**Hand-over: visit to the drone-racing shop, Tuesday**

They sell from a web catalogue to club pilots, who crash every weekend and repair things themselves. They want an FPV racing quadcopter, ready to fly, and expect to sell 300 a year.

The class is fixed: 210 mm between diagonal motors, 5-inch propellers, four-cell 14.8 V pack. It must answer alike in roll and pitch.

- **Thrust and weight:** at least four times its weight; no more than 800 g with pack and action camera.
- **A heat:** two minutes flown hard, in air up to 35 °C.
- **Pack (pilots own these):** 1,500 mAh, 75 C, 76 x 34 x 31 mm, 166 g, XT60 plug. Changed between heats without tools.
- **Action camera (also theirs):** 59 wide, 41 high, 21 mm deep, 74 g. Looks 30 to 40 degrees up and comes off by hand.
- **Pilot's live camera:** adjustable from level to at least 30 degrees up, with 5.8 GHz video.
- **Knocks:** it hits turf and gates. A 100 N knock up or down at any motor must leave no lasting bend.
- **Repair:** motors and boards are swapped with hand tools, without soldering. The USB set-up port is reached with the craft closed.
- **Safety:** the motors stop from the handset, and by themselves if the radio link is lost.

Price: about £420 in the catalogue, without action camera, handset or goggles. Pilots will judge us on spares, so no broken body part should cost them more than £25.

We're a plastic-sheet routing shop with a small metalworking and circuit-board bench. There's no money for moulds, our smallest routing cutter is 3 mm, and one person does all the assembly.

**Design reasoning**

The class fixes most of the plan. Equal roll and pitch levers on a 210 mm circle put the motors at the corners of a 148.5 mm square, which leaves 21.5 mm between neighbouring 127 mm propellers. A stretched layout would give the two axes different levers, so I take the true X.

At the 800 g limit, four times the weight is 31.4 N, or 7.85 N a motor. That sizes the drive. The 100 N knock sizes the arms.

**Arms that bend before they break**

Carbon plate is the stiff choice, but it splinters and costs far more than plastic sheet, which counts against it with spares at £25. Moulded nylon needs a mould. I choose HDPE: tough, cheap and quick to rout. Separate bolted arms would save material after a crash but add joints and assembly time, so all four arms belong to one plate.

Each arm has two lightening slots beside a 3.2 mm wire channel. The weakest section is at the inner end of the rear slots, about 43 mm from the motor axis, where some 10 mm of full-height plastic remains. In 12 mm sheet its section modulus is 10 x 12² / 6 = 240 mm³. The knock gives 100 x 43 / 240 = 18 MPa, against a yield near 25 MPa at 23 °C. In 10 mm sheet it would be about 26 MPa, which leaves nothing in hand, so 12 mm it is. Flight thrust gives only 1.5 MPa.

The same sheet makes the mid and top covers, so one stock serves all three plates. The main frame is routed from one face, the covers from both. Slots are at least 3.2 mm wide, to suit the 3 mm cutter.

**Pack below, cameras above**

The action camera needs a clear view from the top, so the pack goes underneath. The price is that the craft lands on its pack. A 4 mm ABS guard and a 2 mm rubber pad keep screw heads off the cells. Left like that, the pack's underside would meet the ground with only the strap round it, so a 40 x 80 mm tray of the same 4 mm ABS lies under the pack and takes the blows. The one strap holds both, in a groove that keeps it 0.6 mm off the ground. The tray adds 12 g, and drop tests have to settle whether 4 mm is thick enough. Strap and XT60 plug both come off by hand.

The action camera leans back 35 degrees on a wedge printed in PA12 powder. That needs no tooling, and no support inside the strap tunnel. The live camera hangs between the ears of a bent 1 mm aluminium bracket. Four M2 screws with wave washers hold its angle by friction, and curved slots stop it at 0 and 35 degrees.

**Motors**

I size a 2205 outrunner at 2300 rpm/V. Its torque constant is 60 / (2π x 2300) = 4.15 mN m/A. At 24 A, less 0.8 A of idle current, it gives 96 mN m. I estimate 8.4 N of thrust from that at 21,500 rpm, so 7.85 N needs about 90 mN m. The shaft power is 0.096 x 2250 = 216 W, while 8.4 N through a 5-inch disc ideally takes about 140 W, so the propeller must reach 65% of the ideal, which is a lot for its size and has to be tested.

Winding 1,200 stators a year would swamp one assembler, so wound stators, magnets and bearings are bought. Base, bell, shaft and flux ring are turned here, which lets us sell a rotor as a spare. Between magnets and stator the gap is 12.65 - 0.025 - 1.4 - 11 = 0.225 mm.

Each rotor runs in two 3 x 8 x 3 mm bearings. Propeller thrust pulls the clip and shim against the lower one; a push from above goes into the upper one. With the motor unscrewed and its clip out, the rotor lifts off.

The motors sit 7.5 mm deep in 30 mm pockets, which shield the lower part of the rotors. The 4.5 mm floor takes four M3 screws on 9 mm washers. At 0.4 N m each pulls about 670 N, or 12 MPa under its washer, about half the HDPE's yield. But HDPE creeps under a lasting load, so the pull that remains has to be measured; if it is too little, the floor needs metal sleeves round the screws.

**Current and heat in a closed body**

Four motors at 24 A draw 96 A. The pack can give 75 x 1.5 = 112.5 A. The XT60 is rated at 60 A, so full bursts overload it and must stay short. A 0.2 mΩ shunt on the power board measures the current, at the price of 1.8 W in a burst, and by it the flight controller cuts back to 60 A before the plug overheats; how soon has to be measured. Over a two-minute heat, an average of 45 A would drain the 1.5 Ah pack flat, which ruins the cells. With a fifth kept back it allows 36 A, or 9 A a motor, and a second limit in the flight controller holds the average there. I rate the controllers for a lasting 15 A.

One board with all four controllers would be neater, but one burnt transistor would scrap it. I use four separate 17 x 27 mm boards. On the arms they would have the propellers' air and also take the knocks. Inside they are safe but hotter. The mid cover therefore holds each by one outer corner only and leaves both faces open. Air enters round the live camera and leaves through the tail duct and slots in roof and floor. I estimate 2 W lost in each at 15 A; without moving air they would overheat, so their processors are set to cut back at 90 °C.

Each controller has its own 30 A fuse, but those don't clear a short ahead of them. A 100 A main fuse right behind the battery socket does. It carries the 96 A bursts and blows on a short, which I estimate at 1,000 A: 16.8 V through some 16 mΩ of pack and leads. It is soldered to the power board, so a blown one means a new board. A short in the socket itself is still cleared by nothing except pulling the plug, and one in the pack's own plug or leads by nothing at all. The leads are insulated, but the socket's joints on the power board are bare and need a coat of insulating varnish, which isn't in the model yet.

Flight controller and power board stack on the standard 30.5 mm square. Washer, nut, board and spacer add up to 0.5 + 2.4 + 1.6 + 5 = 9.5 mm above a 2.5 mm floor, which brings the power board level with the frame's top. Its tongue, carrying the battery socket, is clamped there by the mid cover, so pulling the plug doesn't bend the board, though the socket's solder joints still take the pull.

The three leads of each motor lie one above another in the arm's channel, held by a cable tie, and are soldered to their controller on the bench. Motor and controller are thus one spare, plugged in by two bullet pins and a signal plug. The video transmitter hangs in the top cover, with a loop in its lead so that the cover can lift.

**Putting it together**

Motors go in first, then guard, flight controller, power board, live camera and receiver. The mid cover follows, the speed controllers plug in through its window, and the top cover and wedge close over them. Four M3 x 35 screws clamp wedge and covers into brass inserts in the frame. With those out, every board can be reached. The covers' tail is hollowed to clear the rear propellers by about 3 mm.

**Check against the brief**

- Class, and equal roll and pitch levers: met, 74.25 mm both ways. The long pack adds more inertia in pitch than in roll, so an alike answer is to be tuned and tested.
- Mass: met. Plates 142 g, motors with propellers 158 g, pack with guard, tray and strap 195 g, action camera with wedge 101 g, the rest about 100 g: some 696 g, which leaves 104 g for the plugs still open. My own budget was 620 g, and I have overrun it.
- Thrust: 33.6 N against 6.8 N of weight is 4.9 times, but only in bursts; once cut back to 60 A, the motors give about 33.6 x (60 / 96)^(2/3) = 24.6 N, or 3.6 times, since a propeller's power grows as its thrust to the power 1.5. That is under the four asked for. The shop has yet to say whether bursts are enough; if not, the craft must come down to about 627 g or get more thrust from its 60 A. Both figures are to be tested on a thrust stand.
- Two-minute heat: to be tested. At a constant 15 A a motor the pack would last only 90 seconds, so the flight controller also holds the average to 36 A, which costs pace.
- Air at 35 °C: to be tested, with the controllers' temperature measured on the first craft. This is the weakest point.
- Pack change without tools: met.
- Action camera: met, 35 degrees, released by its strap.
- Live camera: met, 0 to 35 degrees, with a 5.8 GHz transmitter.
- 100 N knock: the arms hold on paper at 23 °C, 18 against 25 MPa. In 35 °C air HDPE is softer, and its yield there has to be looked up; if it comes too near 18 MPa, the rear slots must shrink. At the USB notch the frame's side is only 3.8 mm high and relies on the covers clamped over it, so their share is to be worked out and the whole body is to be tested.
- Repair without soldering: missed where a motor or its controller is changed alone, which needs a soldering iron; met only where the two are changed together. The motor leads need plugs at the controller, and room for them. The topmost lead runs 10.1 mm up, takes 5.4 mm to turn upward, and a pair of 2 mm bullet contacts is 8 mm high: 23.5 mm, but the controller's underside lies at 22.2 mm. A shorter plug or a lower lead has to be worked out, with sleeves to keep the contacts apart. Some cable ties must be cut and renewed.
- USB with the craft closed: met, through a 12 x 9.4 mm notch in the right side, which passes a Micro-B plug's 10.6 x 8.5 mm grip.
- Stop from the handset and on lost link: provided through receiver and flight controller; to be tested.
- £420 and £25 spares: not costed, which must be done before release. One HDPE sheet size, no moulds, a printed wedge and separate controllers serve them.
- 300 a year from one assembler: not shown. Each craft has 56 magnets to glue and four rotors to balance, so the hours have to be added up.

**Still open**

Not yet in the model that follows, and needed before its release:
- plugs on the motor leads
- insulating varnish on the battery socket's joints

design.py (build123d, millimetres) builds the pieces and their assembly, and ends with product, the parts list, where each made piece names the folder of its shop programs. Its other words: bodies: what moves as one, the first standing still; joins: how the copies of a body hold; joints: a tree, each at 0 in the pose drawn; holds_by: the pair that keeps a setting, or hand, or load; stops: copies that meet at the end of a range; cables: drawn only; order: each copy with the way it comes from, and how far; show: about six seconds of the product at work; in_place: wound, tied or threaded where it sits; yearly: how many are made in a year; spec: the ratings, loads, sizes and flows of such a product; drives: what moves each axis; tools: tool points with their payload; balances: it walks, flies, swims or balances; tolerances: datums, sizes and fits that matter, by piece. Part 1 of 2:

FILE: design.py
"""Racing quadcopter: three routed HDPE plates, four 2205 outrunners, 5-inch propellers.

The nose points to -y. Heights inside the craft count from the underside of the main frame.
"""
import math

from build123d import *


# ---- Skeleton
MOTOR_CIRCLE = 210
REACH = MOTOR_CIRCLE / 2
SHEET = 12  # all three frame pieces come from one sheet
EDGE_R = 1  # round-over of their top edges
CUTTER_R = 1.6  # least inside corner
# corner: direction of its arm, hand of its propeller (1 = anticlockwise from above), angle of one blade
CORNERS = {"rear right": (135, -1, 88.5), "front right": (225, 1, 14), "front left": (315, -1, 80), "rear left": (45, 1, 80)}

# ---- Main frame; outlines are corners (x, y, radius) of the +x half
ARM_END_R = 18
FRONT_TAPER = (5.8, 5.8)  # the arms narrow toward the body: degrees on the waist side and on the nose or tail side
REAR_TAPER = (6.8, 9)
WAIST_R = (5, 18)  # the right side, flush with the covers: front and rear corner
NOSE = [(7.5, -73.3), (27, -39.5)]
NOSE_R, NOSE_ROOT_R = 6, 8.5
TAIL = [(30, 38), (10.5, 56)]
TAIL_R, TAIL_ROOT_R = 6, 8
BULGE_X, BULGE_HALF, BULGE_SLOPE = 37.5, 7.5, 36  # on the left side, round the battery socket
BULGE_R, BULGE_ROOT_R = 5, 5
FRONT_SLOTS = [((61.5, 7.8, 2.7), (78.5, 8.6, 3.6)), ((66.5, -7.9, 3), (78.5, -8.6, 3.6))]  # both ends: along the arm, toward the waist, radius
REAR_SLOTS = [((62, 7.3, 2.7), (79.5, 7.6, 3.5)), ((61.5, -6.8, 2.7), (78.5, -7.6, 3.5))]
MOTOR_POCKET_D = 30
MOTOR_FLOOR = 4.5
CLIP_RELIEF_D, VENT_D, VENT_AT = 7.5, 5, 11
CHANNEL_W = 3.2
FRONT_CHANNEL = [(31.5, -31.5, 30), (16.5, -21, 0)]
REAR_CHANNEL = [(38.5, 38.5, 25), (26, 31.7, 10), (16.5, 31.7, 0)]
THROAT_W = 5.6  # where the three leads leave a motor side by side
TIE_AT, TIE_SPAN, TIE_HEAD_H = 20, 6.2, 3.6  # cable tie: from the motor's axis, between its two holes, and its head
BAY_FLOOR = 2.5
BAY_HALF, BAY_FRONT, BAY_REAR, BAY_R = 19.3, -24, 35, 3
CAMERA_BAY_HALF, WINDOW_REAR = 16.5, -43
NOSE_WINDOW = [(6.3, -69.3, 4), (CAMERA_BAY_HALF, -46, 8)]
TRAY_HOLE = (24, -37.3)  # for the optional battery tray
TRAY_BORE_D, TRAY_BORE_DEEP, TRAY_HOLE_D = 11.5, 4.5, 6.5
USB_NOTCH_W, USB_NOTCH_FLOOR, USB_RELIEF = 12, 3.8, 1.2  # passes a Micro-B plug's 10.6 x 8.5 grip
SIDE_VENT_L = 19
FLOOR_VENTS = [(-11, -21, 8), (11, -21, 8), (0, 25, 28), (0, 31, 28)]  # x, y, length
CAMERA_TIE_Y = -19.3
RECEIVER_Y, RECEIVER_FLOOR = 43, 6
AERIAL_GROOVE_FLOOR = 7
COVER_SCREWS = [(side * x, y) for x, y in ((23.5, -14.5), (24.3, 22.3)) for side in (1, -1)]
M3_CLEAR = 3.4
INSERT_D, INSERT_L, INSERT_HOLE = 4, 6, 9.5

# ---- Covers
SHOULDER = (29.9, -15.3, 6)
FLANK = [(25.3, 10, 30), (25.3, 17, 2.6)]
LUG = (31.2, 20.5, 4.7)
COVER_TAIL = [(18, 38.2, 50), (10.5, 52, 6)]  # hollowed to pass the rear blades by 3 mm
COVER_BAY_R = 5.5  # rear corners of the pocket under the mid cover
HORN, HORN_TIP_R = [(10.2, -60.3, 0), (12.6, -46.5, 25)], 1.2
LENS_NOTCH_R, LENS_NOTCH_Y = 7.6, -46
MID_FRONT = [(14.8, -26.8, 0), (23.3, -26, 8)]
MID_NOTCH_Y = -23.4
STACK_ROOM = 8  # depth of the pocket under the mid cover
TONGUE_GRIP_X, PIN_ROOM = 26.2, 3.3  # beyond this x the mid cover presses the power board onto the frame, clear of the socket's pins
LEDGE, LEDGE_L, BED_PLAY, BED_FLOAT = 1.2, 11, 0.5, 0.2  # the covers hold each speed controller by its outer corner
TAIL_DUCT = [(15, 32, 2.6), (15, 38, 6), (6.5, 50, 0), (6.5, 58, 0)]  # cooling air comes in round the flight camera and leaves here
CEILING, CAMERA_CEILING = 9.5, 8  # depths of the pockets under the top cover
CAMERA_ROOM = [(9, -42.8, CUTTER_R), (12.9, -40.8, CUTTER_R), (12.9, -20, CUTTER_R)]
EAR_RELIEF = (17, -46.5, -28, 2)  # half width, front, rear, depth
SWITCH_WINDOW, SWITCH_Y = (12, 11), 28
TOP_VENT_X, TOP_VENT_Y, TOP_VENT = 13.6, 23.5, (19, 5)
ANTENNA_Y, SMA_HOLE_D = 42, 6.5
PLAY = 0.3  # round what lies in a routed pocket

# ---- Wedge and action camera; heights count from the top cover
TILT = 35
ACTION_CAMERA = (59, 21, 41)
ACTION_CAMERA_AT = (0, -19.3, 17.7)  # its lower front edge
FACE_T, CASE_R = 2.5, 2.5
LENS_AT, LENS_D, LENS_H = (14.8, 27.7), 23.4, 8
DISPLAY_AT, DISPLAY = (-16.6, 26.8), (12.7, 15.7)
BUTTON_AT, BUTTON_D, BUTTON_CROWN = (-16.9, 10.2), 11.6, 0.8
LAMPS = [((-8.2, 8), 4), ((-8.6, 14), 2)]  # place and diameter of the status lamps
BAND_T, BAND_FROM, BAND_W = 1.5, 4.5, 16
CAMERA_PAD, CAMERA_PAD_GAP = (39, 15, 6), 4  # the strap squeezes the foam by a third
WEDGE_BASE, WEDGE_FRONT, WEDGE_REAR = 3, -37.3, 28
LIP_TOP, LIP_HALF, LIP_ROOT_HALF = (-22, 19.9), 21.4, 23.8
LIP_LAP, LIP_R = 0.5, 2.5  # it laps the action camera's face by so much
REST_HALF, REST_REAR, REST_TOP = 17, 12, 22
SCREW_WELL_D = 6.5
STRAP_X, STRAP_W, STRAP_T = -5, 10, 1.2
STRAP_SLOT_W, TUNNEL_ROOF, TUNNEL_H, GROOVE_H = 12.5, 1.5, 2.4, 1.6

# ---- Motor: 2205 outrunner, 12 teeth, 14 poles; heights count from its mounting face
BELL_D, SEAT_Z, SHAFT_TOP = 27.9, 16.7, 30.8
MOTOR_HOLES = [(8, 0), (0, 9.5), (-8, 0), (0, -9.5)]  # M3 on the standard 16 x 19 cross
BASE_D, BASE_T, SCALLOP_D, SCALLOP_AT = 26, 3, 10, 11.6
TUBE_D, TUBE_TOP, LEDGE_D, TUBE_BORE = 10, 11.5, 11.4, 7
BEARING_BORE, BEARING_D, BEARING_W, INNER_RING_D = 3, 8, 3, 4.4  # MR83ZZ
BALL_D, BALL_CIRCLE, RACE_PLAY = 1.2, 5.1, 0.02
STATOR_D, STACK_Z, STACK_H, TEETH = 22, 4.9, 5, 12
YOKE_D, TOOTH_W, SHOE_T, SLOT_GAP = 12.8, 2.3, 0.8, 1.3  # teeth and yoke carry the magnets' flux below saturation
COIL_RISE = 1
BOND, RING_FIT = 0.05, 0.02  # play on the diameter of a glued seat, and of the flux ring on the bell
RING_Z, RING_H = 4.2, 7
RING_BORE = 25.3  # leaves iron enough behind the magnets to carry their flux below its knee
POLES, MAGNET_T, MAGNET_H, MAGNET_ARC, SPIGOT_H = 14, 1.4, 5.5, 21, 1.1
COMB_H, COMB_PLAY = 1.2, 0.03  # the spigot ends in teeth, which space the magnets
PRESS, BEARING_FIT = 0.025, 0.01  # interference on the diameter: shaft in the bell, outer rings in the base
JOURNAL_PLAY = 0.01
MOTOR_WASHER = (9, 3.2, 0.8)  # ISO 7093, M3
BELL_SHOULDER = [(BELL_D / 2, 11.6), (12.8, 13.5), (10.3, 14.4), (6, 15.2)]  # radius, height
BELL_SEAT_D, BELL_BORE, BELL_ROOF_D, BELL_ROOF = 12, 23.6, 19.6, 12.8
WINDOWS, WINDOW_FROM, RIB_W, WINDOW_R = 10, 10, 1.8, 1.1
SHAFT_D, JOURNAL_D, COLLAR_D, COLLAR_T, NECK_D = 5, BEARING_BORE - JOURNAL_PLAY, 6.5, 0.8, 4.2
THREAD_L, TIP_CHAMFER, SHAFT_END = 9, 0.4, -2.3  # the thread runs through the nut's nylon ring
SHIM_T, CLIP_T, GROOVE_D, GROOVE_W = 0.5, 0.6, 2.3, 0.65  # DIN 988 shim, DIN 6799 clip
END_PLAY = 0.15  # between shim and clip, so that the clip never preloads the bearings
LEAD_IN = 0.3

# ---- Propeller: 5 inches across, 3.5 inches of pitch, three blades
HUB_D, HUB_H, HUB_BORE, BLADES = 13.5, 7, 5.1, 3
BLADE_EDGE, BLADE_ROOT_R, BLADE_TIP_R, HUB_EDGE_R = 0.7, 0.6, 3, 0.4
# radius, leading edge (across, height), trailing edge (across, height), thickness
BLADE = [(4, 4, 5.4, -4, 1.7, 2.6), (10, 5.9, 5.4, -5.1, 0.8, 2.4), (16, 7.1, 5.3, -6.5, 0, 2.1), (23, 7.5, 5.3, -7.8, -0.4, 1.8),
         (30, 7.6, 5.4, -8.5, -0.4, 1.6), (38, 7.4, 5.4, -8.5, 0.1, 1.5), (46, 6.8, 5.3, -7.9, 0.9, 1.3), (53, 6, 5, -6.9, 1.5, 1.2),
         (59, 5, 4.6, -5.6, 2, 1.1), (63.3, 3.6, 4.2, -4.3, 2.3, 1)]
CAMBER = 0.02
NUT_FLANGE_D, NUT_AF, NUT_H, NUT_RIM_BORE, NUT_RIM_T = 11.8, 8, 7.1, 5.8, 0.6  # DIN 6926, M5

# ---- Flight camera and its bracket
PIVOT_Y, PIVOT_Z = -38.2, 18.7
CASE, CASE_BACK, CASE_FRONT, SNOUT, SNOUT_END = 25, 7.5, 2.2, 17, 4.2
FLIGHT_LENS_D, FLIGHT_LENS_END, LOCK_AT = 14, 27, 5.4
BRACKET_T, BRACKET_BEND_R, BRACKET_FRONT, BRACKET_REAR = 1, 1, -41, -23.4
EAR_STRAIGHT, EAR_R, EAR_REAR, M2_CLEAR = 5.5, 4, -28.8, 2.2
CAMERA_TAPPED = 4.2  # depth of the M2 holes in its sides
CAMERA_PLUG_Z = -6.5  # on its back, from the pivot
BRACKET_SCREWS = [(6.5, -28.2), (-6.5, -28.2)]
CLINCH_D, CLINCH_H, CLINCH_SHANK_D, CLINCH_SHANK_H = 6.3, 1.5, 4.2, 0.9  # self-clinching nut M3

# ---- Electronics
BOARD, BOARD_T, BOARD_R, BOARD_HOLE_D = 36, 1.6, 2.5, 3.2
STACK_Y, STACK_PITCH = 1.5, 30.5  # the standard M3 square
POWER_T, POWER_REAR = 2, 28.2  # the power board is thicker for its heavy copper, and longer for its bulk capacitors
SPACER_L, WASHER_T, NUT_M3_AF, NUT_M3_H = 5, 0.5, 5.5, 2.4
HEADER_AT, HEADER_PITCH, HEADER_ROW = (4, 15.5), 2, 5  # the plug between the two stacked boards: middle of the rear one of its two rows
HEADER_PIN, HEADER_TAIL, HEADER_HOLE_D, HEADER_SLOT = 0.5, 2.8, 0.8, 0.75
STACK_PLUG, SIGNAL_PLUG = (1.5, 3.2, 3.5), (2, 5.5, 4.3)  # heights of a header's bar, its free pins and its socket
BULLET_D, BULLET_L, BULLET_COLLAR, BULLET_SOCKET, BULLET_TAIL = 2, 5, (3, 1.8), (3, 6.2), (1.7, 2.5)  # 2 mm bullet contacts
SOCKET_X, SOCKET, SOCKET_PITCH, SOCKET_DEEP, PLUG_GRIP = 29.5, (8.1, 15.6, 16), 7.2, 7.5, 8  # XT60
TAB = [(BOARD / 2, 11.5, 1), (34, 7.5, 2)]  # the power board's tongue over the socket
MAIN_FUSE, MAIN_FUSE_X = (6, 12, 4.5), 22  # on the tongue, right behind the socket
ESC, ESC_R, ESC_X, ESC_Y, ESC_GAP = (17, 27), 2.5, 10, 6.5, 1
ESC_HOLE_IN, ESC_HOLE_PITCH, SIGNAL_IN = 2.3, 4.5, 1.8
POWER_HOLE_D, SIGNAL_HOLE_D, SOCKET_HOLE_D = 1.8, 0.7, 4.5
FOAM_PAD = (8, 12, 3)  # the mid cover squeezes it by a third
RECEIVER, RECEIVER_LEADS_X = (21.5, 12, 4), -4.2
TRANSMITTER, TRANSMITTER_Y, TRANSMITTER_TIE_Y = (20, 33, 4.5), 30, 18.5
SMA_D, SMA_H, SMA_AF, SMA_NUT_H = 6.35, 10.5, 8, 2  # 1/4-36 SMA
ANTENNA_FOOT, ANTENNA_HUB = 39, 62.5
LOBES, LOBE_R, LOBE_ARC, LOBE_ROLL, LOBE_RISE, LOBE_TURN, LOBE_WIRE = 3, 15.8, 108, 34, 18, 42, 0.9
BATTERY, BATTERY_R = (34, 76, 31), 3  # 4S 1500 mAh
BATTERY_PAD_T, BATTERY_STRAP_W, BATTERY_STRAP_T = 2, 16, 1
BATTERY_GUARD, GUARD_R = (40, 70, 4), 3  # screwed under the frame, it carries the pad and the strap
PACK_TRAY = (40, 80, 4)  # from the guard's sheet; it lies under the pack and takes the landings
GUARD_GROOVE, GUARD_STRAP_WAY, GUARD_AIR_WAY = 1.6, 18, (19.5, 32)  # depth; width for the strap; from and to, ahead and behind
STACK_HEAD_ROOM, STACK_HEAD_SUNK, KEY_HOLE_D, BRACKET_HEAD_ROOM = 7.2, 1.8, 3, 6.5  # no screw head stands out toward the pack

# ---- Wires, over their insulation
BATTERY_WIRE, PHASE_WIRE, SIGNAL_WIRE, CAMERA_WIRE = 3.4, 1.7, 0.9, 0.75  # 12, 20, 28 and 30 AWG
AERIAL_WIRE, AERIAL_L = 1.1, 31  # a quarter wave at 2.4 GHz
PHASE_PITCH, PHASE_Z = 1.8, 6.5  # between the three leads of a motor, and the height of the lowest

# ---- Worked out
OVER, FORWARD = (180, 0, 0), (90, 0, 0)
PACK_TOP = -BATTERY_GUARD[2] - BATTERY_PAD_T
DECK = PACK_TRAY[2] + BATTERY[2] - PACK_TOP  # the craft rests on the tray under its battery
CONTROLLER_Z = BAY_FLOOR + WASHER_T + NUT_M3_H
CONTROLLER_TOP = CONTROLLER_Z + BOARD_T
POWER_Z = CONTROLLER_TOP + SPACER_L  # level with the frame's top, on which its tongue lies
POWER_TOP = POWER_Z + POWER_T
BED_FLOOR = SHEET - BED_FLOAT - BOARD_T
ESC_Z = SHEET + BED_FLOOR
TRANSMITTER_Z = CEILING - TRANSMITTER[2]
SEAT_DROP = BAND_T + CAMERA_PAD_GAP
RING_TOP = RING_Z + RING_H
MAGNET_TOP = RING_TOP - SPIGOT_H
CLIP_Z = -SHIM_T - END_PLAY - CLIP_T  # the groove's wall on which the clip bears
STACK_HOLES = [(x * STACK_PITCH / 2, y * STACK_PITCH / 2) for x in (1, -1) for y in (1, -1)]
ESC_REACH = ESC_GAP / 2 + ESC[1]
# Holes of a speed controller, whose motor end is +y: the motor's leads, the two bullet pins, the signal plug
ESC_PHASES = [(k * ESC_HOLE_PITCH, ESC[1] / 2 - ESC_HOLE_IN) for k in (-1, 0, 1)]
ESC_POWER = {"plus": (ESC_HOLE_PITCH, ESC_HOLE_IN - ESC[1] / 2), "minus": (-ESC_HOLE_PITCH, ESC_HOLE_IN - ESC[1] / 2)}
SIGNAL_Y, SIGNAL_PINS = SIGNAL_IN - ESC[1] / 2, [(HEADER_PITCH / 2, 0), (-HEADER_PITCH / 2, 0)]
ESC_SIGNAL = {name: (x, SIGNAL_Y) for name, (x, _) in zip(("throttle", "ground"), SIGNAL_PINS)}
# Wire holes of the two stacked boards, from the stack's middle
CAMERA_HOLES = {"12V": (-2, -16), "ground": (0, -16), "video": (2, -16)}
VIDEO_HOLES = {"12V": (0, 3), "ground": (0, 5), "video": (0, 7)}
RECEIVER_HOLES = {"5V": (-5, 16), "ground": (-7, 16), "serial": (-9, 16)}
HEADER_PINS = [(x, (n - (HEADER_ROW - 1) / 2) * HEADER_PITCH) for n in range(HEADER_ROW) for x in (-HEADER_PITCH, 0)]
HEADER_HOLES = [(HEADER_AT[0] + along, HEADER_AT[1] + row) for row, along in HEADER_PINS]


def signs(corner):
    """Which side and which end a corner lies on."""
    turn = math.radians(CORNERS[corner][0])
    return (1 if math.cos(turn) > 0 else -1), (1 if math.sin(turn) > 0 else -1)


def on_arm(corner, along, across=0):
    """A point of an arm: along it from the craft's middle, and across it toward the waist."""
    side, end = signs(corner)
    return side * (along + across) / math.sqrt(2), end * (along - across) / math.sqrt(2)


def on_esc(corner, x, y):
    """A point of that corner's speed controller, in the craft."""
    side, end = signs(corner)
    return side * ESC_X + end * x, ESC_Y + end * (ESC_GAP / 2 + ESC[1] / 2 + y)


def on_stack(corner, hole):
    """The place on the stacked boards that lies under a hole of a speed controller."""
    x, y = on_esc(corner, *hole)
    return x, y - STACK_Y


def on_camera(back, up):
    """y and z on the wedge of a point behind and above the action camera's lower front edge."""
    c, s = math.cos(math.radians(TILT)), math.sin(math.radians(TILT))
    return ACTION_CAMERA_AT[1] + back * c + up * s, ACTION_CAMERA_AT[2] - back * s + up * c


def back_at(up, z):
    """How far back a plane parallel to the action camera's underside comes down to the height z."""
    return (on_camera(0, up)[1] - z) / math.sin(math.radians(TILT))


def flipped(half):
    return [(-x, *rest) for x, *rest in reversed(half)]


def nearest(sketch, x, y):
    return sketch.vertices().sort_by_distance((x, y, 0))[0]


def outline(corners):
    """A polygon whose corners (x, y, radius) are rounded."""
    with BuildSketch() as shape:
        Polygon(*[corner[:2] for corner in corners], align=None)
        for x, y, *radius in corners:
            if radius and radius[0]:
                fillet(nearest(shape, x, y), radius[0])
    return shape.sketch


def pocket(x0, y0, x1, y1, radius=CUTTER_R):
    return outline([(x0, y0, radius), (x1, y0, radius), (x1, y1, radius), (x0, y1, radius)])


def tapered_slot(start, r0, end, r1):
    """A slot whose round ends differ in size."""
    a, b = Vector(*start), Vector(*end)
    lean = math.degrees(math.asin((r1 - r0) / (b - a).length))
    left, right = [(b - a).normalized().rotate(Axis.Z, side * (90 + lean)) for side in (1, -1)]
    way = (b - a).normalized()
    with BuildSketch() as slot:
        with BuildLine():
            Line(a + left * r0, b + left * r1)
            ThreePointArc(b + left * r1, b + way * r1, b + right * r1)
            Line(b + right * r1, a + right * r0)
            ThreePointArc(a + right * r0, a - way * r0, a + left * r0)
        make_face()
    return slot.sketch


def turned(profile):
    """Half a section, (radius, height), in the plane in which it is revolved."""
    return Plane.XZ * outline(profile)


# ---------------------------------------------------------------- Frame

def bulge(reach):
    """Corners of the left side's bulge, whose slopes run in to x = reach."""
    spread = BULGE_HALF + (BULGE_X - reach) / math.tan(math.radians(BULGE_SLOPE))
    return [(reach, STACK_Y - spread), (BULGE_X, STACK_Y - BULGE_HALF), (BULGE_X, STACK_Y + BULGE_HALF), (reach, STACK_Y + spread)]


def frame_outline():
    with BuildSketch() as plan:
        for corner in CORNERS:
            tapers = REAR_TAPER if signs(corner)[1] > 0 else FRONT_TAPER
            edges = []
            for side, taper in zip((1, -1), map(math.radians, tapers)):
                root = ARM_END_R / math.cos(taper) - REACH * math.tan(taper)
                edges.append((on_arm(corner, 0, side * root), on_arm(corner, REACH - ARM_END_R * math.sin(taper), side * ARM_END_R * math.cos(taper))))
            with BuildLine():
                Polyline(edges[0][1], edges[0][0], edges[1][0], edges[1][1])
                ThreePointArc(edges[1][1], on_arm(corner, REACH + ARM_END_R), edges[0][1])
            make_face()
        spine = NOSE + [(0, 0)] + TAIL
        add(outline(NOSE + [(0, 0)] + flipped(NOSE)))
        add(outline([(0, 0)] + TAIL + flipped(TAIL)))
        add(outline([(0, STACK_Y)] + bulge(25)))
        flank = Vector(*SHOULDER[:2]), Vector(*FLANK[0][:2])
        ends = [flank[0] + (flank[1] - flank[0]) * share for share in (-0.2, 1.3)]
        add(outline([(0, STACK_Y)] + [(-end.X, end.Y) for end in ends]))
        for point, radius in zip(flank, WAIST_R):
            fillet(nearest(plan, -point.X, point.Y), radius)
        for side in (1, -1):
            for (x, y), radius in zip(spine, (NOSE_R, NOSE_ROOT_R, 0, TAIL_ROOT_R, TAIL_R)):
                if radius:
                    fillet(nearest(plan, side * x, y), radius)
        for (x, y), radius in zip(bulge(30), (BULGE_ROOT_R, BULGE_R, BULGE_R, BULGE_ROOT_R)):
            fillet(nearest(plan, x, y), radius)
    return plan.sketch


def arm_slots(corner):
    slots = REAR_SLOTS if signs(corner)[1] > 0 else FRONT_SLOTS
    return [tapered_slot(on_arm(corner, *a[:2]), a[2], on_arm(corner, *b[:2]), b[2]) for a, b in slots]


def channel_line(corner):
    """Corners (x, y, radius) of the wire channel, from the motor pocket to the bay."""
    side, end = signs(corner)
    bends = REAR_CHANNEL if end > 0 else FRONT_CHANNEL
    return [(*on_arm(corner, REACH - MOTOR_POCKET_D / 2 + 2), 0)] + [(side * x, y, r) for x, y, r in bends]


def channel(corner):
    """The wire channel, with its wide throat and the cross slot for the cable tie."""
    line = channel_line(corner)
    with BuildSketch() as way:
        with BuildLine() as middle:
            Polyline(*[p[:2] for p in line])
            for x, y, radius in line[1:-1]:
                fillet(nearest(middle, x, y), radius)
            offset(amount=CHANNEL_W / 2, side=Side.BOTH)
        make_face()
        with Locations(Location(on_arm(corner, REACH - TIE_AT), CORNERS[corner][0])):
            SlotCenterToCenter(TIE_SPAN, CHANNEL_W, rotation=90)
            Rectangle(TIE_AT / 2, THROAT_W, align=(Align.MIN, Align.CENTER))
    return way.sketch


def bay(rear_r=BAY_R):
    half = [(BAY_HALF, BAY_FRONT, BAY_R), (BAY_HALF, BAY_REAR, rear_r)]
    return outline(half + flipped(half))


def usb_notch():
    return pocket(-BULGE_X, STACK_Y - USB_NOTCH_W / 2, -BOARD / 4, STACK_Y + USB_NOTCH_W / 2)


def nose_window(rear):
    half = NOSE_WINDOW + [(CAMERA_BAY_HALF, rear, CUTTER_R)]
    half[1] = (*half[1][:2], half[1][2] if rear > WINDOW_REAR else 0)
    return outline(half + flipped(half))


def socket_pocket():
    x, y = SOCKET[0] / 2 + PLAY, SOCKET[1] / 2 + PLAY
    return pocket(SOCKET_X - x, STACK_Y - y, SOCKET_X + x, STACK_Y + y)


def frame_pockets():
    """Name: outline and height of the floor."""
    x, y = RECEIVER[0] / 2 + 2 * PLAY, RECEIVER[1] / 2 + 2 * PLAY
    return {
        "electronics bay": (bay(), BAY_FLOOR),
        "camera bay": (nose_window(BAY_FRONT + 2 * BAY_R), BAY_FLOOR),
        "USB notch": (usb_notch(), USB_NOTCH_FLOOR),
        "receiver pocket": (pocket(-x, RECEIVER_Y - y, x, RECEIVER_Y + y), RECEIVER_FLOOR),
        "receiver wire way": (pocket(1 - x, BAY_REAR - 2, -2, RECEIVER_Y), RECEIVER_FLOOR),
        "aerial groove": (Pos(0, TAIL[1][1] - 3) * SlotOverall(14, CHANNEL_W, rotation=90), AERIAL_GROOVE_FLOOR),
    }


def floor_slots():
    """Air slots through the bay's floor."""
    with BuildSketch() as slots:
        with Locations(*[(side * (BAY_HALF - CHANNEL_W / 2 - 0.1), STACK_Y) for side in (1, -1)]):
            SlotOverall(SIDE_VENT_L, CHANNEL_W, rotation=90)
        for x, y, length in FLOOR_VENTS:
            with Locations((x, y)):
                SlotOverall(length, CHANNEL_W)
    return slots.sketch


def motor_place(corner, z=0):
    """The motor's leads leave along its own diagonal (-1, -1), toward the body."""
    return Location((*on_arm(corner, REACH), z), CORNERS[corner][0] - 45)


def motor_vents():
    return [(VENT_AT * math.cos(math.radians(a)), VENT_AT * math.sin(math.radians(a))) for a in (45, 135, 315)]


def tie_holes(corner):
    return [on_arm(corner, REACH - TIE_AT, side * TIE_SPAN / 2) for side in (1, -1)]


def camera_tie_holes():
    return [(side * TIE_SPAN / 2, CAMERA_TIE_Y) for side in (1, -1)]


def floor_screws():
    return [(x, y + STACK_Y) for x, y in STACK_HOLES] + BRACKET_SCREWS


def plate(plan):
    """A piece of the sheet with its top edge rounded over."""
    with BuildPart() as piece:
        extrude(plan, SHEET, dir=(0, 0, 1))
        fillet(piece.faces().sort_by(Axis.Z)[-1].edges(), EDGE_R)
    return piece.part


def cut(plan, low, high):
    """Takes an outline out of the piece in hand, between two heights."""
    extrude(Pos(0, 0, low) * plan, high - low, dir=(0, 0, 1), mode=Mode.SUBTRACT)


def make_main_frame():
    plans = frame_pockets()
    with BuildPart() as frame:
        add(plate(frame_outline()))
        for plan, floor in plans.values():
            cut(plan, floor, SHEET)
        for plan in (nose_window(WINDOW_REAR), socket_pocket(), floor_slots()):
            cut(plan, 0, SHEET)
        for corner in CORNERS:
            cut(channel(corner), MOTOR_FLOOR, SHEET)
            for slot in arm_slots(corner):
                cut(slot, 0, SHEET)
            with Locations(*tie_holes(corner)):
                Cylinder(CHANNEL_W / 2, 2 * MOTOR_FLOOR, mode=Mode.SUBTRACT)
        with Locations(*[motor_place(corner, SHEET) for corner in CORNERS]):
            CounterBoreHole(CLIP_RELIEF_D / 2, MOTOR_POCKET_D / 2, SHEET - MOTOR_FLOOR)
            with Locations(*MOTOR_HOLES):
                Hole(M3_CLEAR / 2)
            with Locations(*motor_vents()):
                Hole(VENT_D / 2)
        with Locations(*[(side * TRAY_HOLE[0], TRAY_HOLE[1], SHEET) for side in (1, -1)]):
            CounterBoreHole(TRAY_HOLE_D / 2, TRAY_BORE_D / 2, TRAY_BORE_DEEP)
        with Locations(*camera_tie_holes()):
            Hole(CHANNEL_W / 2)
        with Locations(*floor_screws()):
            Hole(M3_CLEAR / 2)
        with Locations(*[(x, y, SHEET) for x, y in COVER_SCREWS]):
            Hole(INSERT_D / 2, INSERT_HOLE)
    return frame.part


def cover_rear():
    return [SHOULDER, *FLANK, LUG, *COVER_TAIL]


def mid_outline():
    front = [(MID_FRONT[0][0], MID_NOTCH_Y, 2.6), *MID_FRONT]
    left = [*front, *[(*p, BULGE_R) for p in bulge(LUG[0])[1:3]], (LUG[0] - 1.5, LUG[1] + 2.3, 12), *COVER_TAIL]
    return outline(left + flipped(front + cover_rear()))


def tongue_seat():
    """The recess, as deep as the power board is thick, that lies on the board's tongue."""
    (x0, y0, _), (x1, y1, _) = TAB
    room = 2 * PLAY
    return outline([(x0 - 4, STACK_Y - y0 - 1 - room), (x1 + room, STACK_Y - y1 - room, 2.6), (x1 + room, STACK_Y + y1 + room, 2.6), (x0 - 4, STACK_Y + y0 + 1 + room)])


def stack_room():
    """The pocket under the mid cover: open toward the flight camera, with room for the fuse and the socket's pins on the tongue."""
    fuse, pins = TAB[0][1] - 1.5, SOCKET_PITCH / 2 + PIN_ROOM
    with BuildSketch() as room:
        add(bay(COVER_BAY_R))
        add(pocket(0, STACK_Y - fuse, TONGUE_GRIP_X, STACK_Y + fuse))
        add(pocket(0, STACK_Y - pins, SOCKET_X + PIN_ROOM, STACK_Y + pins, PIN_ROOM))
    return room.sketch


def esc_bed():
    x, y = ESC_X + ESC[0] / 2 + BED_PLAY, ESC_REACH + BED_PLAY
    return pocket(-x, ESC_Y - y, x, ESC_Y + y, ESC_R + BED_PLAY)


def esc_window(front=ESC_Y - ESC_REACH - BED_PLAY):
    """Leaves both faces of the speed controllers in the air, all but a ledge at each one's outer corner."""
    x, y = ESC_X + ESC[0] / 2 - LEDGE, ESC_REACH + BED_PLAY
    with BuildSketch() as window:
        add(pocket(-x, front, x, ESC_Y + y, BAY_R))
        add(pocket(-BAY_HALF, ESC_Y - y + LEDGE_L, BAY_HALF, ESC_Y + y - LEDGE_L))
    return window.sketch


def tail_duct():
    return outline(TAIL_DUCT + flipped(TAIL_DUCT))


def make_mid_cover():
    with BuildPart() as cover:
        add(plate(mid_outline()))
        cut(stack_room(), 0, STACK_ROOM)
        cut(tongue_seat(), 0, POWER_TOP - SHEET)
        cut(usb_notch(), 0, USB_RELIEF)
        cut(esc_bed(), BED_FLOOR, SHEET)
        cut(esc_window(), 0, SHEET)
        cut(tail_duct(), BAY_FLOOR, SHEET)
        with Locations(*COVER_SCREWS):
            Hole(M3_CLEAR / 2)
    return cover.part


def top_outline():
    half = HORN + cover_rear()
    with BuildSketch() as plan:
        add(outline(half + flipped(half)))
        with Locations((0, LENS_NOTCH_Y - 10)):
            SlotCenterToCenter(20, 2 * LENS_NOTCH_R, rotation=90, mode=Mode.SUBTRACT)
        fillet(plan.vertices().group_by(Axis.Y)[0], HORN_TIP_R)
    return plan.sketch


def top_pockets():
    """Name: outline and depth, from the underside."""
    half, front, rear, deep = EAR_RELIEF
    wide, long = TRANSMITTER[0] / 2 + 2 * PLAY, TRANSMITTER[1] / 2 + 2 * PLAY
    return {
        "ear relief": (pocket(-half, front, half, rear), deep),
        "electronics room": (esc_window(BAY_FRONT), CEILING),
        "camera room": (outline(CAMERA_ROOM + flipped(CAMERA_ROOM)), CAMERA_CEILING),
        "transmitter room": (pocket(-wide, TRANSMITTER_Y, wide, TRANSMITTER_Y + long), CEILING),
    }


def top_openings():
    with BuildSketch() as openings:
        with Locations((0, SWITCH_Y)):
            RectangleRounded(*SWITCH_WINDOW, CUTTER_R)
        with Locations((TOP_VENT_X, TOP_VENT_Y), (-TOP_VENT_X, TOP_VENT_Y)):
            SlotOverall(*TOP_VENT, rotation=90)
    return openings.sketch


def make_top_cover():
    plans = top_pockets()
    with BuildPart() as cover:
        add(plate(top_outline()))
        for plan, deep in plans.values():
            cut(plan, 0, deep)
        cut(top_openings(), 0, SHEET)
        with Locations(*COVER_SCREWS):
            Hole(M3_CLEAR / 2)
        with Locations((0, ANTENNA_Y)):
            Hole(SMA_HOLE_D / 2)
    return cover.part


# ---------------------------------------------------------------- Wedge and action camera

def across(corners, x, width):
    """A side view (y, z), set out to be extruded by that width, with x in its middle."""
    return Plane.YZ.offset(x - width / 2) * outline(corners)


def front_slope(up):
    """Where the wedge's front face crosses a plane parallel to the action camera's underside."""
    a, b = Vector(WEDGE_FRONT, WEDGE_BASE), Vector(*LIP_TOP)
    p, normal = Vector(*on_camera(0, up)), Vector(*on_camera(0, 1)) - Vector(*on_camera(0, 0))
    point = a + (b - a) * ((p - a).dot(normal) / (b - a).dot(normal))
    return point.X, point.Y


def make_wedge():
    wide = 2 * LUG[0]
    roof, floor = -SEAT_DROP - TUNNEL_ROOF, -SEAT_DROP - TUNNEL_ROOF - TUNNEL_H
    seat_end = on_camera(back_at(-SEAT_DROP, WEDGE_BASE), -SEAT_DROP)
    half = HORN + cover_rear()
    camera_frame = Plane((0, *on_camera(-10, 0)), x_dir=(1, 0, 0), z_dir=Vector(0, *on_camera(0, 0)) - Vector(0, *on_camera(1, 0)))
    rest = [on_camera(ACTION_CAMERA[1], (z - on_camera(ACTION_CAMERA[1], 0)[1]) / math.cos(math.radians(TILT))) for z in (WEDGE_BASE - 1, REST_TOP)]
    with BuildPart() as wedge:
        side = [(WEDGE_FRONT, 0), (WEDGE_REAR, 0), (WEDGE_REAR, WEDGE_BASE), seat_end, on_camera(0, -SEAT_DROP), on_camera(0, LIP_LAP), LIP_TOP, (WEDGE_FRONT, WEDGE_BASE)]
        extrude(across(side, 0, wide), wide, dir=(1, 0, 0))
        extrude(outline(half + flipped(half)), 2 * REST_TOP, dir=(0, 0, 1), mode=Mode.INTERSECT)
        for hand in (1, -1):  # the lip narrows above the seat
            cheek = [(hand * LIP_ROOT_HALF, -SEAT_DROP), (hand * wide, -SEAT_DROP), (hand * wide, 2), (hand * LIP_R, 2), (hand * LIP_R, LIP_LAP + 0.1),
                     (hand * LIP_HALF, LIP_LAP + 0.1, LIP_R)]
            extrude(camera_frame * outline(cheek), 11, dir=-camera_frame.z_dir, mode=Mode.SUBTRACT)
        extrude(across([*rest, (REST_REAR, REST_TOP), (REST_REAR, WEDGE_BASE - 1)], 0, 2 * REST_HALF), 2 * REST_HALF, dir=(1, 0, 0))
        cut(pocket(-REST_HALF, REST_REAR, REST_HALF, 2 * WEDGE_REAR, 0), 0, WEDGE_BASE)
        tunnel = [on_camera(-10, floor), on_camera(back_at(floor, -1), floor), (REST_REAR + 1, -1), (REST_REAR + 1, GROOVE_H),
                  on_camera(back_at(roof, GROOVE_H), roof), on_camera(-10, roof)]
        extrude(across(tunnel, STRAP_X, STRAP_SLOT_W), STRAP_SLOT_W, dir=(1, 0, 0), mode=Mode.SUBTRACT)
        with Locations(*[(x, y, WEDGE_BASE + SHEET) for x, y in COVER_SCREWS]):
            CounterBoreHole(M3_CLEAR / 2, SCREW_WELL_D / 2, SHEET)
    return wedge.part


def band(corners, thick):
    """The section of a tape that lies round an outline."""
    inside = outline(corners)
    with BuildSketch() as tape:
        add(inside)
        offset(amount=thick, kind=Kind.ARC)
        add(inside, mode=Mode.SUBTRACT)
    return tape.sketch


def make_camera_strap():
    _, deep, high = ACTION_CAMERA
    roof = -SEAT_DROP - TUNNEL_ROOF
    way = [front_slope(roof), on_camera(back_at(roof, GROOVE_H), roof), (REST_REAR, GROOVE_H), on_camera(deep, high), on_camera(BAND_FROM + BAND_W, high + BAND_T),
           on_camera(BAND_FROM, high + BAND_T), on_camera(0, high), on_camera(0, 12), LIP_TOP]
    with BuildPart() as strap:
        extrude(Plane.YZ * band(way, STRAP_T), STRAP_W / 2, both=True)
    return strap.part


def face_plan(back, grow=0):
    """The action camera's outline, that far behind its face."""
    wide, _, high = ACTION_CAMERA
    return Plane.XZ.offset(-back) * pocket(-wide / 2 - grow, -grow, wide / 2 + grow, high + grow, CASE_R + grow)


def make_action_camera():
    with BuildPart() as case:
        extrude(face_plan(FACE_T), ACTION_CAMERA[1] - FACE_T, dir=(0, 1, 0))
        chamfer(case.faces().sort_by(Axis.Y)[-1].edges(), 0.5)
    return case.part


def make_action_camera_front():
    with BuildPart() as front:
        extrude(face_plan(0), FACE_T, dir=(0, 1, 0))
        fillet(front.faces().sort_by(Axis.Y)[0].edges(), 0.8)
        with BuildSketch(Plane.XZ):
            with Locations(DISPLAY_AT):
                RectangleRounded(*DISPLAY, 0.8)
            with Locations(BUTTON_AT):
                Circle(BUTTON_D / 2 + 0.2)
                Circle(BUTTON_D / 2 - 0.2, mode=Mode.SUBTRACT)
            for place, d in LAMPS:
                with Locations(place):
                    Circle(d / 2)
        extrude(amount=-1, mode=Mode.SUBTRACT)
        with Locations(Location((BUTTON_AT[0], 0, BUTTON_AT[1]), FORWARD)):
            add(dome(BUTTON_D - 0.4, BUTTON_CROWN))
    return front.part


def make_action_camera_display():
    with BuildPart() as display:
        with BuildSketch(Plane.XZ.offset(-1)):
            RectangleRounded(*DISPLAY, 0.8)
        extrude(amount=0.8)
    return display.part


def make_action_camera_lens():
    r = LENS_D / 2
    with BuildPart() as lens:
        foot = outline([(-14, -15, 13.4), (13, -15, 13.4), (13, 11, 7), (-14, 11, 6)])
        extrude(foot, 2.5, dir=(0, 0, 1))
        chamfer(lens.faces().sort_by(Axis.Z)[-1].edges(), 0.8)
        revolve(turned([(0, 0), (r, 0), (r, LENS_H, 1.6), (r - 2.4, LENS_H), (r - 2.6, LENS_H - 0.6), (r - 4, LENS_H - 0.6),
                        (r - 4.4, LENS_H - 2), (0, LENS_H - 2)]), Axis.Z)
    return lens.part


def dome(d, high):
    with BuildPart() as glass:
        with BuildSketch(Plane.XZ):
            with BuildLine():
                Polyline((0, high), (0, 0), (d / 2, 0), (d / 2, 0.3))
                TangentArc((0, high), (d / 2, 0.3), tangent=(1, 0))
            make_face()
        revolve(axis=Axis.Z)
    return glass.part


def make_action_camera_glass():
    return dome(LENS_D - 9, 2.2)


def make_camera_band():
    with BuildPart() as tape:
        extrude(face_plan(BAND_FROM, BAND_T), BAND_W, dir=(0, 1, 0))
        extrude(face_plan(BAND_FROM), BAND_W, dir=(0, 1, 0), mode=Mode.SUBTRACT)
    return tape.part


def pad(size, radius=1.5):
    with BuildPart() as piece:
        with BuildSketch():
            RectangleRounded(size[0], size[1], radius)
        extrude(amount=size[2])
    return piece.part


def make_camera_pad():
    """Like all the foam, it is drawn at its free thickness, into what squeezes it."""
    return pad(CAMERA_PAD)


def bracket_heads():
    """The bracket's screws, from the middle of the pack."""
    return [(x, y - STACK_Y) for x, y in BRACKET_SCREWS]


def guard_outline(size=BATTERY_GUARD):
    """Waisted to the pack's width where the strap goes round."""
    x, y, waist, way = size[0] / 2, size[1] / 2, BATTERY[0] / 2, GUARD_STRAP_WAY / 2 + CUTTER_R
    half = [(x, -y, GUARD_R), (x, -way, 1), (waist, -way, CUTTER_R), (waist, way, CUTTER_R), (x, way, 1), (x, y, GUARD_R)]
    return outline(half + flipped(half))


def guard_grooves():
    """Straight from side to side: one for the strap, and one under the air slots at each end of the bay."""
    x, (near, far) = BATTERY_GUARD[0] / 2 + 4, GUARD_AIR_WAY
    return [pocket(-x, y0, x, y1) for y0, y1 in ((-far, -near), (-GUARD_STRAP_WAY / 2, GUARD_STRAP_WAY / 2), (near, far))]


def make_battery_guard():
    high = BATTERY_GUARD[2]
    with BuildPart() as guard:
        extrude(guard_outline(), high, dir=(0, 0, 1))
        for groove in guard_grooves():
            cut(groove, high - GUARD_GROOVE, high)
        with Locations(*[Location((x, y, 0), OVER) for x, y in STACK_HOLES]):
            CounterBoreHole(M3_CLEAR / 2, STACK_HEAD_ROOM / 2, STACK_HEAD_SUNK)
        with Locations(*bracket_heads()):
            Hole(BRACKET_HEAD_ROOM / 2)
    return guard.part


def make_battery_pad():
    """It covers the stack screws' heads, but for a hole that passes their key."""
    with BuildPart() as rubber:
        extrude(guard_outline(), BATTERY_PAD_T, dir=(0, 0, 1))
        with Locations(*STACK_HOLES):
            Hole(KEY_HOLE_D / 2)
        with Locations(*bracket_heads()):
            Hole(BRACKET_HEAD_ROOM / 2)
    return rubber.part


def make_pack_tray():
    """The groove in its underside keeps the strap off the ground."""
    with BuildPart() as tray:
        extrude(guard_outline(PACK_TRAY), PACK_TRAY[2], dir=(0, 0, 1))
        cut(guard_grooves()[1], 0, GUARD_GROOVE)
    return tray.part


def make_foam_pad():
    return pad(FOAM_PAD)


# ---------------------------------------------------------------- Motor

def base_profile():
    seat, bore, c = (BEARING_D - BEARING_FIT) / 2, TUBE_BORE / 2, LEAD_IN
    return [(seat + c, 0), (BASE_D / 2, 0), (BASE_D / 2, BASE_T), (LEDGE_D / 2, BASE_T), (LEDGE_D / 2, STACK_Z), (TUBE_D / 2, STACK_Z),
            (TUBE_D / 2, TUBE_TOP - c), (TUBE_D / 2 - c, TUBE_TOP), (seat + c, TUBE_TOP), (seat, TUBE_TOP - c), (seat, TUBE_TOP - BEARING_W),
            (bore, TUBE_TOP - BEARING_W), (bore, BEARING_W), (seat, BEARING_W), (seat, c)]


def make_motor_base():
    with BuildPart() as base:
        revolve(turned(base_profile()), Axis.Z)
        with PolarLocations(SCALLOP_AT, 4, 45):  # air and leads pass between the four feet
            Hole(SCALLOP_D / 2)
        with Locations(*MOTOR_HOLES):
            Hole(1.5)
    return base.part


def make_stator_core():
    r = STATOR_D / 2
    with BuildPart() as core:
        with BuildSketch():
            Circle(r)
            Circle(r - SHOE_T, mode=Mode.SUBTRACT)
            with PolarLocations(r, TEETH, 180 / TEETH):
                Rectangle(3 * SHOE_T, SLOT_GAP, mode=Mode.SUBTRACT)
            Circle(YOKE_D / 2)
            with PolarLocations(0, TEETH):
                Rectangle(r - SHOE_T / 2, TOOTH_W, align=(Align.MIN, Align.CENTER))
            Circle((TUBE_D + BOND) / 2, mode=Mode.SUBTRACT)
        extrude(amount=STACK_H)
    return core.part


def make_stator_winding():
    """Twelve coils, the links between them, and the sleeved joints from which the leads leave."""
    inner, outer = YOKE_D / 2 + 0.2, STATOR_D / 2 - SHOE_T - 0.35
    half = [(r, r * math.tan(math.pi / TEETH) - 0.2) for r in (inner, outer)]
    with BuildPart() as coil:
        extrude(Pos(0, 0, -COIL_RISE) * outline(half + [(r, -y) for r, y in reversed(half)]), STACK_H + 2 * COIL_RISE, dir=(0, 0, 1))
        fillet([edge for edge in coil.edges() if inner + 1 < edge.center().X < outer - 1], 0.9)
        with Locations((0, 0, STACK_H / 2)):
            Box(STATOR_D, TOOTH_W, STACK_H, mode=Mode.SUBTRACT)
    with BuildPart() as winding:
        with PolarLocations(0, TEETH):
            add(coil.part)
        with Locations((0, 0, -COIL_RISE - 0.1)):
            add(tube(2 * inner + 1.8, 2 * inner + 0.6, 0.7))
        with Locations(Rot(0, 0, 225) * Pos(8.9, 0, -2.2)):
            Box(2.6, 5.4, 3)
    return winding.part


def bell_profile():
    spigot, foot = (RING_BORE - RING_FIT) / 2, MAGNET_TOP - COMB_H
    seat, bore = BELL_SEAT_D / 2, SHAFT_D / 2
    return [(BELL_BORE / 2, foot), (spigot - LEAD_IN, foot), (spigot, foot + LEAD_IN), (spigot, RING_TOP), (BELL_D / 2, RING_TOP), *BELL_SHOULDER,
            (seat, SEAT_Z), (bore, SEAT_Z), (bore, BELL_ROOF + LEAD_IN), (bore + LEAD_IN, BELL_ROOF), (BELL_ROOF_D / 2, BELL_ROOF), (BELL_BORE / 2, BELL_SHOULDER[0][1])]


def bell_window():
    """One opening between two cooling ribs."""
    half = math.pi / WINDOWS
    side = lambda x: x * math.tan(half) - RIB_W / 2 / math.cos(half)
    out = BELL_D / 2 + 2.5
    return outline([(WINDOW_FROM, -side(WINDOW_FROM), WINDOW_R), (out, -side(out), WINDOW_R), (out, side(out), WINDOW_R), (WINDOW_FROM, side(WINDOW_FROM), WINDOW_R)])


def magnet_seat():
    """The gap between two teeth of the spigot, which takes the top of one magnet."""
    half = math.radians(MAGNET_ARC / 2)
    side = [(x, x * math.tan(half) + COMB_PLAY) for x in (BELL_BORE / 2 - 1.8, RING_BORE / 2 + 1.5)]
    return outline([(x, -y) for x, y in side] + side[::-1])


def make_bell():
    with BuildPart() as bell:
        revolve(turned(bell_profile()), Axis.Z)
        for k in range(WINDOWS):
            cut(Rot(0, 0, 360 * k / WINDOWS) * bell_window(), BELL_SHOULDER[0][1] + 0.2, SEAT_Z)
        for k in range(POLES):
            cut(Rot(0, 0, 360 * k / POLES) * magnet_seat(), MAGNET_TOP - COMB_H, MAGNET_TOP)
    return bell.part


def make_flux_ring():
    with BuildPart() as ring:
        with BuildSketch():
            Circle(BELL_D / 2)
            Circle(RING_BORE / 2, mode=Mode.SUBTRACT)
        extrude(amount=RING_H)
        chamfer(ring.edges().group_by(Axis.Z)[-1].sort_by(SortBy.RADIUS)[0], LEAD_IN)
    return ring.part


def make_magnet():
    r = RING_BORE / 2 - BOND / 2
    with BuildPart() as magnet:
        revolve(turned([(r - MAGNET_T, 0), (r, 0), (r, MAGNET_H), (r - MAGNET_T, MAGNET_H)]), Axis.Z, MAGNET_ARC)
    return magnet.part


def shaft_profile():
    journal, seat, stud, c = JOURNAL_D / 2, (SHAFT_D + PRESS) / 2, SHAFT_D / 2, LEAD_IN
    groove, collar = CLIP_Z + GROOVE_W, BELL_ROOF - COLLAR_T
    return [(0, SHAFT_END), (journal - c, SHAFT_END), (journal, SHAFT_END + c), (journal, CLIP_Z), (GROOVE_D / 2, CLIP_Z),
            (GROOVE_D / 2, groove), (journal, groove), (journal, TUBE_TOP), (NECK_D / 2, TUBE_TOP), (NECK_D / 2, collar), (COLLAR_D / 2, collar),
            (COLLAR_D / 2, BELL_ROOF), (seat, BELL_ROOF), (seat, SEAT_Z - c), (stud, SEAT_Z), (stud, SHAFT_TOP - TIP_CHAMFER),
            (stud - TIP_CHAMFER, SHAFT_TOP), (0, SHAFT_TOP)]


def make_shaft():
    with BuildPart() as shaft:
        revolve(turned(shaft_profile()), Axis.Z)
    return shaft.part


def tube(outside, inside, high):
    with BuildPart() as piece:
        with BuildSketch():
            Circle(outside / 2)
            Circle(inside / 2, mode=Mode.SUBTRACT)
        extrude(amount=high)
    return piece.part


def make_bearing_outer():
    """With its shields, which lie back from the faces, and its balls, drawn as one ring."""
    r, land, inner, w = BEARING_D / 2, BEARING_D / 2 - 0.6, INNER_RING_D / 2 + 0.05, BEARING_W
    with BuildPart() as ring:
        revolve(turned([(land, 0), (r, 0), (r, w), (land, w), (land, w - 0.3), (inner, w - 0.3), (inner, 0.3), (land, 0.3)]), Axis.Z)
        with Locations((0, 0, w / 2)):
            Torus(BALL_CIRCLE / 2, BALL_D / 2)
    return ring.part


def make_bearing_inner():
    with BuildPart() as ring:
        add(tube(INNER_RING_D, BEARING_BORE, BEARING_W))
        with Locations((0, 0, BEARING_W / 2)):
            Torus(BALL_CIRCLE / 2, BALL_D / 2 + RACE_PLAY, mode=Mode.SUBTRACT)
    return ring.part


def make_clip():
    with BuildPart() as clip:
        with BuildSketch():
            Circle(3)
            Circle(GROOVE_D / 2, mode=Mode.SUBTRACT)
            Polygon((0, -0.97), (1, -0.97), (3.2, -1.9), (3.2, 1.9), (1, 0.97), (0, 0.97), align=None, mode=Mode.SUBTRACT)
        extrude(amount=CLIP_T)
    return clip.part


# ---------------------------------------------------------------- Propeller

def mean_line(row, hand, share):
    """A point of a blade section's camber line; share runs from 0 at the leading edge to 1 at the trailing edge."""
    r, y0, z0, y1, z1, _ = row
    return Vector(r, hand * (y0 + (y1 - y0) * share), z0 + (z1 - z0) * share + 4 * CAMBER * (y0 - y1) * share * (1 - share))

def blade_section(row, hand):
    shares = [0, 0.08, 0.25, 0.5, 0.75, 1]
    swell = [0, 0.6, 1, 0.9, 0.5, 0]
    back, face = [[mean_line(row, hand, s) + Vector(0, 0, side * (BLADE_EDGE + (row[5] - BLADE_EDGE) * k) / 2) for s, k in zip(shares, swell)] for side in (1, -1)]
    return Wire([Edge.make_spline(back, parameters=shares), Edge.make_line(back[-1], face[-1]),
                 Edge.make_spline(face, parameters=shares), Edge.make_line(face[0], back[0])])


def propeller(hand):
    tip, ahead, _, behind, *_ = BLADE[-1]
    plan = [(0, hand * tip / 2), (tip, hand * ahead, BLADE_TIP_R), (tip, hand * behind, BLADE_TIP_R), (0, -hand * tip / 2)]
    with BuildPart() as blade:
        add(Solid.make_loft([blade_section(row, hand) for row in BLADE]))
        extrude(outline(plan), HUB_H, both=True, mode=Mode.INTERSECT)
    with BuildPart() as prop:
        Cylinder(HUB_D / 2, HUB_H, align=(Align.CENTER, Align.CENTER, Align.MIN))
        with PolarLocations(0, BLADES):
            add(blade.part)
        hub = max(prop.faces().filter_by(GeomType.CYLINDER), key=lambda face: face.area)
        fillet(hub.edges().filter_by(GeomType.BSPLINE), BLADE_ROOT_R)
        fillet(prop.faces().filter_by(Plane.XY).sort_by(Axis.Z)[-1].edges(), HUB_EDGE_R)
        Hole(HUB_BORE / 2)
    return prop.part


def make_propeller_ccw():
    return propeller(1)


def make_propeller_cw():
    return propeller(-1)


def make_propeller_nut():
    r = NUT_AF / 2
    with BuildPart() as nut:
        with BuildSketch():
            RegularPolygon(r, 6, major_radius=False)
        extrude(amount=4.8)
        revolve(turned([(0, 0), (r + 1, 0), (r + 1, 4), (r - 0.2, 4.8), (0, 4.8)]), Axis.Z, mode=Mode.INTERSECT)
        revolve(turned([(0, 0), (NUT_FLANGE_D / 2, 0), (NUT_FLANGE_D / 2, 0.9), (r - 0.3, 1.9), (r - 0.3, NUT_H, 0.8), (0, NUT_H)]), Axis.Z)
        with Locations((0, 0, NUT_H)):  # the rim is rolled over the nylon ring
            CounterBoreHole(SHAFT_D / 2, NUT_RIM_BORE / 2, NUT_RIM_T)
    return nut.part


def closed_tie(top, bend_r, head_z, half=TIE_SPAN / 2 - 0.5):
    """A cable tie 2.5 wide, drawn shut through two holes of the frame and over what lies between them."""
    with BuildPart() as tie:
        with Locations((0, 0, head_z)):
            Box(4.7, 5, TIE_HEAD_H)
            Box(3.1, 2, TIE_HEAD_H, mode=Mode.SUBTRACT)
            Box(2.5, 1, TIE_HEAD_H)  # the tail, cut flush in the head's slot
        extrude(Plane.YZ * band([(-half, 0), (half, 0), (half, top, bend_r), (-half, top, bend_r)], 1), 1.25, both=True)
    return tie.part


def make_cable_tie():
    return closed_tie(SHEET - 0.9, 1.5, -TIE_HEAD_H / 2)


def make_camera_tie():
    """Its head lies inside the bay, away from the battery."""
    top = BAY_FLOOR + CAMERA_WIRE
    return closed_tie(top, 0, top + 0.8 + TIE_HEAD_H / 2)


def make_transmitter_tie():
    """Through the top cover's two air slots."""
    top = SHEET - TRANSMITTER_Z
    return closed_tie(top, 0, top + TIE_HEAD_H / 2, TOP_VENT_X - TOP_VENT[1] / 2)


# ---------------------------------------------------------------- Flight camera

def make_flight_camera():
    """The lens looks along -y; the origin is on the pivot."""
    r = FLIGHT_LENS_D / 2
    with BuildPart() as camera:
        with BuildSketch(Plane.XZ.offset(-CASE_BACK)):
            RectangleRounded(CASE, CASE, 3)
        extrude(amount=CASE_BACK + CASE_FRONT)
        for ahead, size in ((CASE_FRONT, CASE), (SNOUT_END, SNOUT)):
            with BuildSketch(Plane.XZ.offset(ahead)):
                RectangleRounded(size, size, 3)
        loft()
        end = FLIGHT_LENS_END
        barrel = [(0, 0), (r, 0), (r, -12), (6, -12), (6, -14), (r, -14), (r, -16), (6, -16), (6, 6 - end), (r, 5 - end), (r, 0.5 - end), (r - 0.5, -end),
                  (r - 1.5, -end), (r - 2.4, 1.5 - end), (0, 1.5 - end)]  # M12 lens in its holder, with a lock ring
        revolve(outline(barrel), Axis.Y)
        with Locations(*[Location((side * CASE / 2, y, 0), (0, side * 90, 0)) for side in (1, -1) for y in (0, LOCK_AT)]):
            Hole(1, CAMERA_TAPPED)
    return camera.part


def make_flight_camera_glass():
    return dome(FLIGHT_LENS_D - 5, 1.3)


def ear():
    """A side of the bracket (y, z), with the pivot hole and the slot of the lock screw."""
    pivot = PIVOT_Z - BAY_FLOOR
    with BuildSketch() as side:
        add(outline([(BRACKET_FRONT, 0), (BRACKET_REAR, 0), (BRACKET_REAR, EAR_STRAIGHT, 3), (EAR_REAR, pivot + EAR_R, EAR_R),
                     (PIVOT_Y - EAR_R - 0.5, pivot + EAR_R, EAR_R), (BRACKET_FRONT, EAR_STRAIGHT, 3)]))
        with Locations((PIVOT_Y, pivot)):
            Circle(M2_CLEAR / 2, mode=Mode.SUBTRACT)
        with BuildLine(mode=Mode.PRIVATE) as swing:
            CenterArc((PIVOT_Y, pivot), LOCK_AT, 0, -TILT)
        SlotArc(swing.edge(), M2_CLEAR, mode=Mode.SUBTRACT)
    return side.sketch


def make_camera_bracket():
    inside, outside, r = CASE / 2, CASE / 2 + BRACKET_T, BRACKET_BEND_R
    half = [(inside, BRACKET_T, r), (inside, CASE), (outside, CASE), (outside, 0, r + BRACKET_T)]
    with BuildPart() as bracket:
        extrude(Plane.XZ * outline(half + flipped(half)), -BRACKET_FRONT + 2 * EAR_R, dir=(0, -1, 0))
        extrude(Plane.YZ * ear(), CASE, both=True, mode=Mode.INTERSECT)
        with Locations(*BRACKET_SCREWS):
            Hole(CLINCH_SHANK_D / 2)
    return bracket.part


# ---------------------------------------------------------------- Boards and units

def board(plan, holes, thick=BOARD_T):
    with BuildPart() as laminate:
        extrude(plan, thick, dir=(0, 0, 1))
        for d, places in holes.items():
            with Locations(*places):
                Hole(d / 2)
    return laminate.part


def controller_outline():
    return pocket(-BOARD / 2, -BOARD / 2, BOARD / 2, BOARD / 2, BOARD_R)


def make_flight_controller():
    return board(controller_outline(), {BOARD_HOLE_D: STACK_HOLES, HEADER_HOLE_D: HEADER_HOLES, SIGNAL_HOLE_D: [*CAMERA_HOLES.values(), *RECEIVER_HOLES.values()]})


def power_outline():
    h = BOARD / 2
    return outline([(-h, -h, BOARD_R), (h, -h, BOARD_R), *[(x, -y, r) for x, y, r in TAB], *reversed(TAB), (h, POWER_REAR, BOARD_R), (-h, POWER_REAR, BOARD_R)])


SOCKET_PINS = {"plus": (SOCKET_X, SOCKET_PITCH / 2), "minus": (SOCKET_X, -SOCKET_PITCH / 2)}


def make_power_board():
    power, signal = [[on_stack(corner, hole) for corner in CORNERS for hole in holes.values()] for holes in (ESC_POWER, ESC_SIGNAL)]
    return board(power_outline(), {BOARD_HOLE_D: STACK_HOLES, SOCKET_HOLE_D: list(SOCKET_PINS.values()), POWER_HOLE_D: power,
                                   HEADER_HOLE_D: [*HEADER_HOLES, *signal], SIGNAL_HOLE_D: list(VIDEO_HOLES.values())}, POWER_T)


def square_pins(places, side, across, low, high):
    """One bar at each place of a plug."""
    with BuildPart() as pins:
        with BuildSketch(Plane.XY.offset(low)):
            with Locations(*places):
                Rectangle(side, across)
        extrude(amount=high - low)
    return pins.part
